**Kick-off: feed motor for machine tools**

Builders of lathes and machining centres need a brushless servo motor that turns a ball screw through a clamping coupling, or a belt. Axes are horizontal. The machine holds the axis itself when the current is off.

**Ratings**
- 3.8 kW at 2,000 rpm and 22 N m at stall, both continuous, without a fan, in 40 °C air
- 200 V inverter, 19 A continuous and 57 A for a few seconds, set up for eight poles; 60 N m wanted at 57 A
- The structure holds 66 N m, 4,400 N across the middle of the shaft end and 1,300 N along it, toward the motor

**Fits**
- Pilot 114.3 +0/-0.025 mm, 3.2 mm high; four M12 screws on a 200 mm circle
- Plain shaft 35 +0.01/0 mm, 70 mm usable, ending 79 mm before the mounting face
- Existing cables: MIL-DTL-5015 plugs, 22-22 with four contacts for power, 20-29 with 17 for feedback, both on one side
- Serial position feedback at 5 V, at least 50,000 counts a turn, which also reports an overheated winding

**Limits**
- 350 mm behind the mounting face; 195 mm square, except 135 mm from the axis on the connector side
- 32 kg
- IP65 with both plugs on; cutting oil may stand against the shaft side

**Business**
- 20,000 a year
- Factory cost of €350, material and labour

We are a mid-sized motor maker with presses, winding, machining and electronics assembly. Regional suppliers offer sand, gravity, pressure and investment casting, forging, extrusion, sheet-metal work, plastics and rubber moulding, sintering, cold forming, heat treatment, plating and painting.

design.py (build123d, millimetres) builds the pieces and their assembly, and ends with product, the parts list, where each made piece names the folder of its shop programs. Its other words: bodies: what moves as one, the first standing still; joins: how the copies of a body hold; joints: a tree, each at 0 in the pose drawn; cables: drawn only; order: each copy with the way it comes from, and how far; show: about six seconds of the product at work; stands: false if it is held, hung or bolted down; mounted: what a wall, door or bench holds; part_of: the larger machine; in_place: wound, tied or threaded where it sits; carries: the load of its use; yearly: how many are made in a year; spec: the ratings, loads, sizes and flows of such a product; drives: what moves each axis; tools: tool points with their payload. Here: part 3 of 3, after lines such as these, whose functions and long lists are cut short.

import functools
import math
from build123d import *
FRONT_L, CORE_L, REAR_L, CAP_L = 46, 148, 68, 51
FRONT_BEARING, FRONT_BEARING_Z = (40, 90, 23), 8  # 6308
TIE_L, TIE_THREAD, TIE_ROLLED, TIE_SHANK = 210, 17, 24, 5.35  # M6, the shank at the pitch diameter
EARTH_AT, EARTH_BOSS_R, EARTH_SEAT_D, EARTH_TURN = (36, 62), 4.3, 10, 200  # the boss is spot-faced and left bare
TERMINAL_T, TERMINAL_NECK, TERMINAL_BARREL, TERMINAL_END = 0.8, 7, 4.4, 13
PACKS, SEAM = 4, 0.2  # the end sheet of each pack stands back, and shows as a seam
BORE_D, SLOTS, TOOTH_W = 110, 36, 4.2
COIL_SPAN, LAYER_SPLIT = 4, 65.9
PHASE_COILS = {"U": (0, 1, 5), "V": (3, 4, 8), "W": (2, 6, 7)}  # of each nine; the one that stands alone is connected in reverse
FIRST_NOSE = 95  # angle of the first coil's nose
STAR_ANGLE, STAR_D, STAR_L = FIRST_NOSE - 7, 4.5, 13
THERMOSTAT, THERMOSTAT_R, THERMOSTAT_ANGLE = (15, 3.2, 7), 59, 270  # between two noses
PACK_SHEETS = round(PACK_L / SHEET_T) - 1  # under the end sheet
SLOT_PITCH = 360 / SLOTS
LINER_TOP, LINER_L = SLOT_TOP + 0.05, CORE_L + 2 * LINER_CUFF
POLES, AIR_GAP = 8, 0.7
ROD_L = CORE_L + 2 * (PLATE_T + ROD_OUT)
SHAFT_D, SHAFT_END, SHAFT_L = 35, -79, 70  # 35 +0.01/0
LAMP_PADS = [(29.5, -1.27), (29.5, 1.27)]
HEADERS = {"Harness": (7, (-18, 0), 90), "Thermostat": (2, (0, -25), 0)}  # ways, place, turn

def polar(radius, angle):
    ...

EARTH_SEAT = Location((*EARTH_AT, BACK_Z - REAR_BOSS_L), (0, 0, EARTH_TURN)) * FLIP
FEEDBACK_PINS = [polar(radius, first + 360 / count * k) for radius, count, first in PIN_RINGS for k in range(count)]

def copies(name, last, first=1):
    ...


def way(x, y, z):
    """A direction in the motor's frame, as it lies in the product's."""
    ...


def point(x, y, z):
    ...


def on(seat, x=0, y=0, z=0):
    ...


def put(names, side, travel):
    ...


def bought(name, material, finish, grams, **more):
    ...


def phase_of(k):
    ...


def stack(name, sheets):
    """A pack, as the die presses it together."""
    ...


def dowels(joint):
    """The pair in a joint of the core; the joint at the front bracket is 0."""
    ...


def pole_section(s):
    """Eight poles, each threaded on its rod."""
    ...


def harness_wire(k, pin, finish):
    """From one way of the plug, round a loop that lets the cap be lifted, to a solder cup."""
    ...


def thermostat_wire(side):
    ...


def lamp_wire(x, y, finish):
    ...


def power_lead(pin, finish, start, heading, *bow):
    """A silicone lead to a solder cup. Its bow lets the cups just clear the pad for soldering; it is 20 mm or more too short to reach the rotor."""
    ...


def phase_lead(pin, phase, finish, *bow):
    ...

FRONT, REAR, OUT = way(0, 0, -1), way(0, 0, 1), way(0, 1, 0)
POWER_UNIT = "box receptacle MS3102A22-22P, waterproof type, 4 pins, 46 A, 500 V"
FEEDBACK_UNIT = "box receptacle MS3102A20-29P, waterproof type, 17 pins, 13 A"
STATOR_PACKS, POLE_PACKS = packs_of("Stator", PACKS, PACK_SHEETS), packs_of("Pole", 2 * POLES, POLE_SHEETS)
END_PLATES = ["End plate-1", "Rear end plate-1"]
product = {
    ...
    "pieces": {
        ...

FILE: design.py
        "Encoder lamp": bought("infrared LED with collimating lens, 9 mm, 870 nm, 50 mA, to 125 C", "glass", "nickel", 1),
        "Harness socket": bought("Molex Micro-Latch header 53253-0770, 7 ways, 2 A, to 105 C", "PA6", "white plastic", 0.5),
        "Harness plug": bought("Molex Micro-Latch plug 51065-0700, 7 ways, 2 A, to 105 C", "PA6", "white plastic", 0.5),
        "Thermostat socket": bought("Molex Micro-Latch header 53253-0270, 2 ways, 2 A, to 105 C", "PA6", "white plastic", 0.2),
        "Thermostat plug": bought("Molex Micro-Latch plug 51065-0200, 2 ways, 2 A, to 105 C", "PA6", "white plastic", 0.2),
        "Power receptacle": bought(POWER_UNIT, "aluminium", "#2d2c24 paint", 32),
        "Power insulator": bought(POWER_UNIT, "phenolic", "#1e1c1a plastic", 12),
        "Power pin": bought(POWER_UNIT, "brass", "silver", 2.7),
        "Feedback receptacle": bought(FEEDBACK_UNIT, "aluminium", "#3a392c paint", 27),
        "Feedback insulator": bought(FEEDBACK_UNIT, "phenolic", "#1e1c1a plastic", 9),
        "Feedback pin": bought(FEEDBACK_UNIT, "brass", "silver", 0.5),
        "Earth terminal": bought("bare crimp ring terminal M4, 2.5 mm2", "copper, tinned", "tin", 0.9),
        "Threaded insert": {"bought": "INSERT M3x6"},
        "Dowel": bought("grooved pin 4 x 16 with full-length parallel grooves, bright steel, ISO 8740", "steel", "bright steel", 1.6),
        "Cap screw": {"bought": "ISO4762 M5x20", "finish": "blackened steel"},
        "Cap washer": bought("spring lock washer M5, DIN 127 B, 5.1 x 9.2 x 1.2", "zinc steel", "zinc steel", 0.4),
        "Limiter": bought("split compression limiter for M5, 5.4 x 7 x 8", "spring steel", "zinc steel", 0.9),
        "Earth washer": bought("spring lock washer M4, DIN 127 B, 4.1 x 7.6 x 0.9", "zinc steel", "zinc steel", 0.2),
        "Sealing washer": bought("bonded sealing washer M4, 4.5 x 7 x 1, steel with a nitrile lip", "steel", "zinc steel", 0.2),
        "Encoder washer": bought("insulating washer M4, 4.3 x 9 x 1.5, glass-epoxy laminate G11", "glass-epoxy laminate", "#b8b070 plastic", 0.1),
        # all screws without a spring washer, and the tie bolts, go in with thread-locker, which also seals the through holes
        "Holder screw": {"bought": "ISO4762 M5x16", "finish": "blackened steel"},
        "Retainer screw": {"bought": "ISO4762 M4x35", "finish": "blackened steel"},
        "Encoder screw": {"bought": "ISO4762 M4x20", "finish": "blackened steel"},
        "Earth screw": {"bought": "ISO7045 M4x8"},
        "Receptacle screw": {"bought": "ISO7045 M3x10", "finish": "blackened steel"},
        "Board screw": {"bought": "ISO7045 M3x6"},
        "Cover screw": {"bought": "ISO7045 M3x6"},
    },
    "bodies": {
        "frame": ["Front bracket-1"],
        # the encoder's shaft runs in bearings of its own, and the coupling floats between the two tongues
        "rotor": ["Shaft-1", "Key-1", "Rear key-1", *END_PLATES, *copies("Rotor rod", POLES), *[sheet for pack in POLE_PACKS for sheet in pack], "Middle disc-1",
                  *copies("Magnet", 2 * POLES), "Front bearing inner-1", "Rear bearing inner-1", *copies("Shaft circlip", 2), "Coupling-1", "Encoder shaft-1",
                  *copies("Encoder bearing inner", 2), "Encoder shim-1", "Encoder circlip-1", "Code hub-1", "Code disc-1"],
    },
    "joins": [
        *[[a, b, "press"] for pack in STATOR_PACKS + POLE_PACKS for a, b in zip(pack, pack[1:])],  # by the interlocking pegs
        # each grooved pin grips sixteen sheets of a pack, not only the copy named
        *[[pin, "Front bracket-1", "press"] for pin in dowels(0)],
        *[[pin, pack[4], "press"] for p, pack in enumerate(STATOR_PACKS) for pin in dowels(p)],
        *[[pin, pack[-5], "press"] for p, pack in enumerate(STATOR_PACKS) for pin in dowels(p + 1)],
        *[[pin, "Rear bracket-1", "press"] for pin in dowels(PACKS)],
        # varnish sets the stator solid and resin the rotor: each piece is bonded to all that it touches, not only to the copy named
        *[[liner, "Stator sheet-1", "glue"] for liner in copies("Slot liner", SLOTS)],
        *[[liner, phase_of(k), "glue"] for k, liner in enumerate(copies("Slot liner", SLOTS))],
        *[[wedge, phase_of(k - COIL_SPAN), "glue"] for k, wedge in enumerate(copies("Slot wedge", SLOTS))],
        *[[strip, phase_of(k), "glue"] for k, strip in enumerate(copies("Layer separator", SLOTS))],
        *[[band, "Winding U-1", "tie"] for band in copies("Lacing band", 2) + copies("Phase paper", 2)],
        *[[f"Link sleeve {phase}-1", f"Winding {phase}-1", "glue"] for phase in PHASE_COILS],
        *[["Star splice-1", f"Winding {phase}-1", "crimp"] for phase in PHASE_COILS],
        ["Thermostat-1", phase_of(int((THERMOSTAT_ANGLE - FIRST_NOSE) / SLOT_PITCH)), "glue"],
        *[[pack[0], END_PLATES[0] if k < POLES else "Middle disc-1", "glue"] for k, pack in enumerate(POLE_PACKS)],
        *[[pack[-1], "Middle disc-1" if k < POLES else END_PLATES[1], "glue"] for k, pack in enumerate(POLE_PACKS)],
        *[[block, END_PLATES[k // POLES], "glue"] for k, block in enumerate(copies("Magnet", 2 * POLES))],
        *[[rod, plate, "press"] for rod in copies("Rotor rod", POLES) for plate in END_PLATES],
        *[[plate, "Shaft-1", "press"] for plate in END_PLATES],  # shrunk on warm, over the keys
        ["Front bearing inner-1", "Shaft-1", "press"],
        ["Rear bearing inner-1", "Shaft-1", "press"],
        *[[ring, "Shaft-1", "snap"] for ring in copies("Shaft circlip", 2)],
        ["Shaft seal-1", "Front bracket-1", "press"],
        *[[ring, "Encoder shaft-1", "press"] for ring in copies("Encoder bearing inner", 2)],
        *[[ring, "Encoder base-1", "glue"] for ring in copies("Encoder bearing outer", 2)],  # with retaining compound
        ["Encoder circlip-1", "Encoder shaft-1", "snap"],
        ["Code hub-1", "Encoder shaft-1", "press"],
        ["Encoder lamp-1", "Encoder base-1", "glue"],
        ["Reticle-1", "Encoder base-1", "glue"],
        *[[f"{name} socket-1", "Encoder board-1", "solder"] for name in HEADERS],
        *[[f"{name} plug-1", f"{name} socket-1", "press"] for name in HEADERS],
        *[[insert, "Cap-1", "press"] for insert in copies("Threaded insert", 4)],  # knurled and set with heat
        *[[sleeve, "Cap-1", "press"] for sleeve in copies("Limiter", 4)],
        ["Cap gasket-1", "Cap-1", "glue"],
        ["Rating plate-1", STATOR_PACKS[-1][PACK_SHEETS // 2], "glue"],  # on the paint over a hundred sheets
        ["Plate film-1", "Rating plate-1", "glue"],
    ],
    "joints": [{"name": "shaft", "type": "hinge", "on": "frame", "moves": "rotor", "at": point(0, 0, FRONT_BEARING_Z), "axis": FRONT}],
    # 1.18 N m per ampere: 22 N m at 19 A, and 18 N m at 2000 rpm; the inverter's 57 A saturate the teeth and give 60 N m for a few seconds.
    "drives": [{"joint": "shaft", "by": ["Winding U-1", "Magnet-1"], "rated": 22, "peak": 60, "speed": 12000, "brake": False}],
    "tools": [{"on": "Shaft-1", "at": point(0, 0, SHAFT_END + SHAFT_L / 2), "payload_kg": 450}],
    "carries": [{"on": ["Shaft-1"], "newtons": 4400}],
    # Electrics. The inverter, with its breaker, current limit, contactor and stop circuit, stands in the machine's cabinet.
    # - Power rail: 200 V inverter, 157 V, 15 A rated, 19 A at stall, 57 A peak. Power pins 1 to 3 feed windings U, V and W through
    #   leads of 2.5 mm2, and the star splice closes the circuit. The leads are too short to reach the rotor.
    # - Earth: pin 4 to the ring terminal on a bare seat in the rear bracket; from there through the grooved pins and the interlocks
    #   to every sheet of the core, and through these and the tie bolts to the front bracket.
    # - Signal rail: 5 V, 0.3 A from the drive, through the feedback receptacle and the harness to J1 of the encoder board:
    #   5 V, 0 V, request pair, data pair (RS-422) and shield.
    # - The encoder lamp hangs on the pads D6 of the board (regulated, 42 mA at most); the thermostat on J2, and the board reports it with the angle.
    "cables": [
        phase_lead(0, "U", "red plastic", (-2, 57, 239), (3, 60, 247), (6, 68, 249.5)),
        phase_lead(1, "V", "white plastic", (-34, 55, 237.5), (-12.5, 58, 244.5), (-5, 68, 246.5)),
        phase_lead(2, "W", "black plastic", (-25.5, 58.5, 238), (-17, 62.5, 244.5), (-7, 70.5, 241.5)),
        power_lead(3, "green plastic", on(EARTH_SEAT, TERMINAL_END - 2, 0, TERMINAL_BARREL / 2), (*polar(1, EARTH_TURN), 0), (14.5, 52.5, 244), (6.5, 55, 234.5), (3.5, 64.5, 230.5)),
        *[harness_wire(k, 6 - k, f"{colour} plastic") for k, colour in enumerate(("red", "black", "blue", "white", "yellow", "orange", "green"))],
        *[thermostat_wire(side) for side in (-1, 1)],
        *[lamp_wire(*pad, finish) for pad, finish in zip(LAMP_PADS, ("red plastic", "black plastic"))],
    ],
    "order": [
        {"put": ["Front bracket-1"]},
        {"group": "pack", "steps": [  # in a comb that holds the poles square; the magnets go in unmagnetised
            {"put": [END_PLATES[0]]},
            put(copies("Rotor rod", POLES), REAR, 15),
            *pole_section(0),
            put("Middle disc-1", REAR, ROD_L),
            *pole_section(1),
            put(copies("Magnet", POLES), REAR, ROD_L),
            put(copies("Magnet", 2 * POLES, POLES + 1), REAR, ROD_L),
            put(END_PLATES[1], REAR, 15),
        ]},
        {"group": "rotor", "steps": [
            {"put": ["Shaft-1"]},
            put(["Key-1", "Rear key-1"], OUT, 12),
            put("@pack", REAR, 230),
            put("Shaft circlip-2", REAR, 65),
            put("Bearing retainer-1", FRONT, 120),
            put(["Front bearing inner-1", "Front bearing outer-1"], FRONT, 115),
            put("Shaft circlip-1", FRONT, 95),
            put(["Rear bearing inner-1", "Rear bearing outer-1"], REAR, 30),
        ]},
        put("@rotor", REAR, 130),  # in the open: the retainer is turned until its pegs drop into the hub's notches
        put(copies("Sealing washer", 4), FRONT, 10),
        put(copies("Retainer screw", 4), FRONT, 45),
        put("Shaft seal-1", FRONT, 90),
        put(dowels(0), REAR, 12),

        {"group": "stator", "steps": [
            *[stack(f"core pack {p + 1}", pack) for p, pack in enumerate(STATOR_PACKS)],
            {"put": ["@core pack 1"]},
            *[step for p in range(1, PACKS) for step in (put(dowels(p), REAR, 12), put(f"@core pack {p + 1}", REAR, 12))],
            put(copies("Slot liner", SLOTS), REAR, LINER_L),
            # the coils are wound on formers and drawn in through the slots' mouths, each layer with its channels
            put(copies("Layer separator", SLOTS), REAR, LINER_L),
            put(copies("Slot wedge", SLOTS), REAR, LINER_L),
            *[{"put": [f"Winding {phase}-1"], "in_place": "wound"} for phase in PHASE_COILS],
            {"put": copies("Phase paper", 2), "in_place": "wound"},
            *[{"put": [f"Link sleeve {phase}-1"], "in_place": "threaded"} for phase in PHASE_COILS],
            {"put": ["Star splice-1"], "path": [way(*polar(2.8, STAR_ANGLE + 90), 0), way(0, 0, 10)]},
            put("Thermostat-1", way(*polar(1, THERMOSTAT_ANGLE), 0), 20),
            {"put": copies("Lacing band", 2), "in_place": "wound"},
        ]},
        put("@stator", REAR, 250),  # on guide posts against the magnets' pull, with liquid sealant on both joint faces
        {"group": "rear", "steps": [
            {"put": ["Rear bracket-1"]},
            put(dowels(PACKS), FRONT, 12),
            put("Earth terminal-1", FRONT, REAR_L),
            put("Earth washer-1", FRONT, REAR_L),
            put("Earth screw-1", FRONT, REAR_L),
        ]},
        put("@rear", REAR, 80),
        put(copies("Tie bolt", 4), REAR, TIE_L + 25),
        # the leads are soldered outside the pad, and dressed through the rear wall while it is open
        put("Power gasket-1", OUT, 10),
        put(["Power receptacle-1", "Power insulator-1", *copies("Power pin", 4)], OUT, 20),
        put(copies("Receptacle screw", 4), OUT, 30),
        {"group": "holder", "steps": [
            {"put": ["Bearing holder-1"]},
            put("Holder O-ring-1", FRONT, 30),
            put("Wave spring-1", FRONT, 25),  # stuck in with grease
        ]},
        put("@holder", REAR, 35),  # the thermostat's plug goes through the open hole first
        put(copies("Holder screw", 4), REAR, 25),
        put("Grommet-1", REAR, 10),
        put("Heat barrier-1", REAR, 10),
        {"group": "encoder", "steps": [
            {"put": ["Encoder base-1"]},
            put("Encoder lamp-1", REAR, 20),
            put("Reticle-1", REAR, 10),
            put(["Encoder bearing inner-1", "Encoder bearing outer-1"], REAR, 25),
            put("Encoder wave spring-1", REAR, 20),
            {"group": "spindle", "steps": [{"put": ["Encoder shaft-1"]}, put(["Encoder bearing inner-2", "Encoder bearing outer-2"], FRONT, 25), put("Encoder shim-1", FRONT, 20)]},
            put("@spindle", REAR, 30),
            put("Encoder circlip-1", FRONT, 12),
            put(["Code hub-1", "Code disc-1"], REAR, 10),
            {"group": "board", "steps": [{"put": ["Encoder board-1"]}, put([f"{name} socket-1" for name in HEADERS], REAR, 5)]},
            put("@board", REAR, 10),
            put(copies("Board screw", 3), REAR, 15),
            put("Encoder cover-1", REAR, 30),
            put(copies("Cover screw", 2), REAR, 30),
        ]},
        put("Coupling-1", REAR, 15),  # with PFPE grease in both slots
        put("@encoder", REAR, 15),
        put(copies("Encoder washer", 4), REAR, 30),
        put(copies("Encoder screw", 4), REAR, 35),
        put([f"{name} plug-1" for name in HEADERS], REAR, 12),
        {"group": "cap", "steps": [
            {"put": ["Cap-1"]},
            put(copies("Threaded insert", 4), OUT, 10),
            put(copies("Limiter", 4), REAR, 10),
            put("Cap gasket-1", FRONT, 5),
            put("Feedback gasket-1", OUT, 10),
            put(["Feedback receptacle-1", "Feedback insulator-1", *copies("Feedback pin", len(FEEDBACK_PINS))], OUT, 20),
            put(copies("Receptacle screw", 8, 5), OUT, 30),
        ]},
        put("@cap", REAR, 45),
        put(copies("Cap washer", 4), REAR, 50),
        put(copies("Cap screw", 4), REAR, 65),
        put("Rating plate-1", OUT, 5),
        put("Plate film-1", OUT, 5),
    ],
    "show": [
        {"move": {"shaft": 720}, "seconds": 2},
        {"move": {"shaft": 810}, "seconds": 0.8},
        {"move": {"shaft": 900}, "seconds": 0.8},
        {"move": {"shaft": 0}, "seconds": 2.4},
    ],
    "stands": False,
    "mounted": ["Front bracket-1"],
    "part_of": "feed axis of a machine tool",
    "spec": {
        "size": [393, None, 174],
        "grams": 29000,
        "mates": [["Front bracket-1", "PCD 200"]],
        "volts": 200,
        "watts": 3800,
        "ip": 65,  # with both plugs on
        "loads": [{"joint": "shaft", "newton_metres": 66},  # three times the stall torque
                  {"on": "Shaft-1", "newtons": 4400, "way": [0, 0, -1], "at": point(0, 0, SHAFT_END + SHAFT_L / 2)},
                  {"on": "Shaft-1", "newtons": 1300, "way": REAR, "at": point(0, 0, SHAFT_END)}],
    },
}
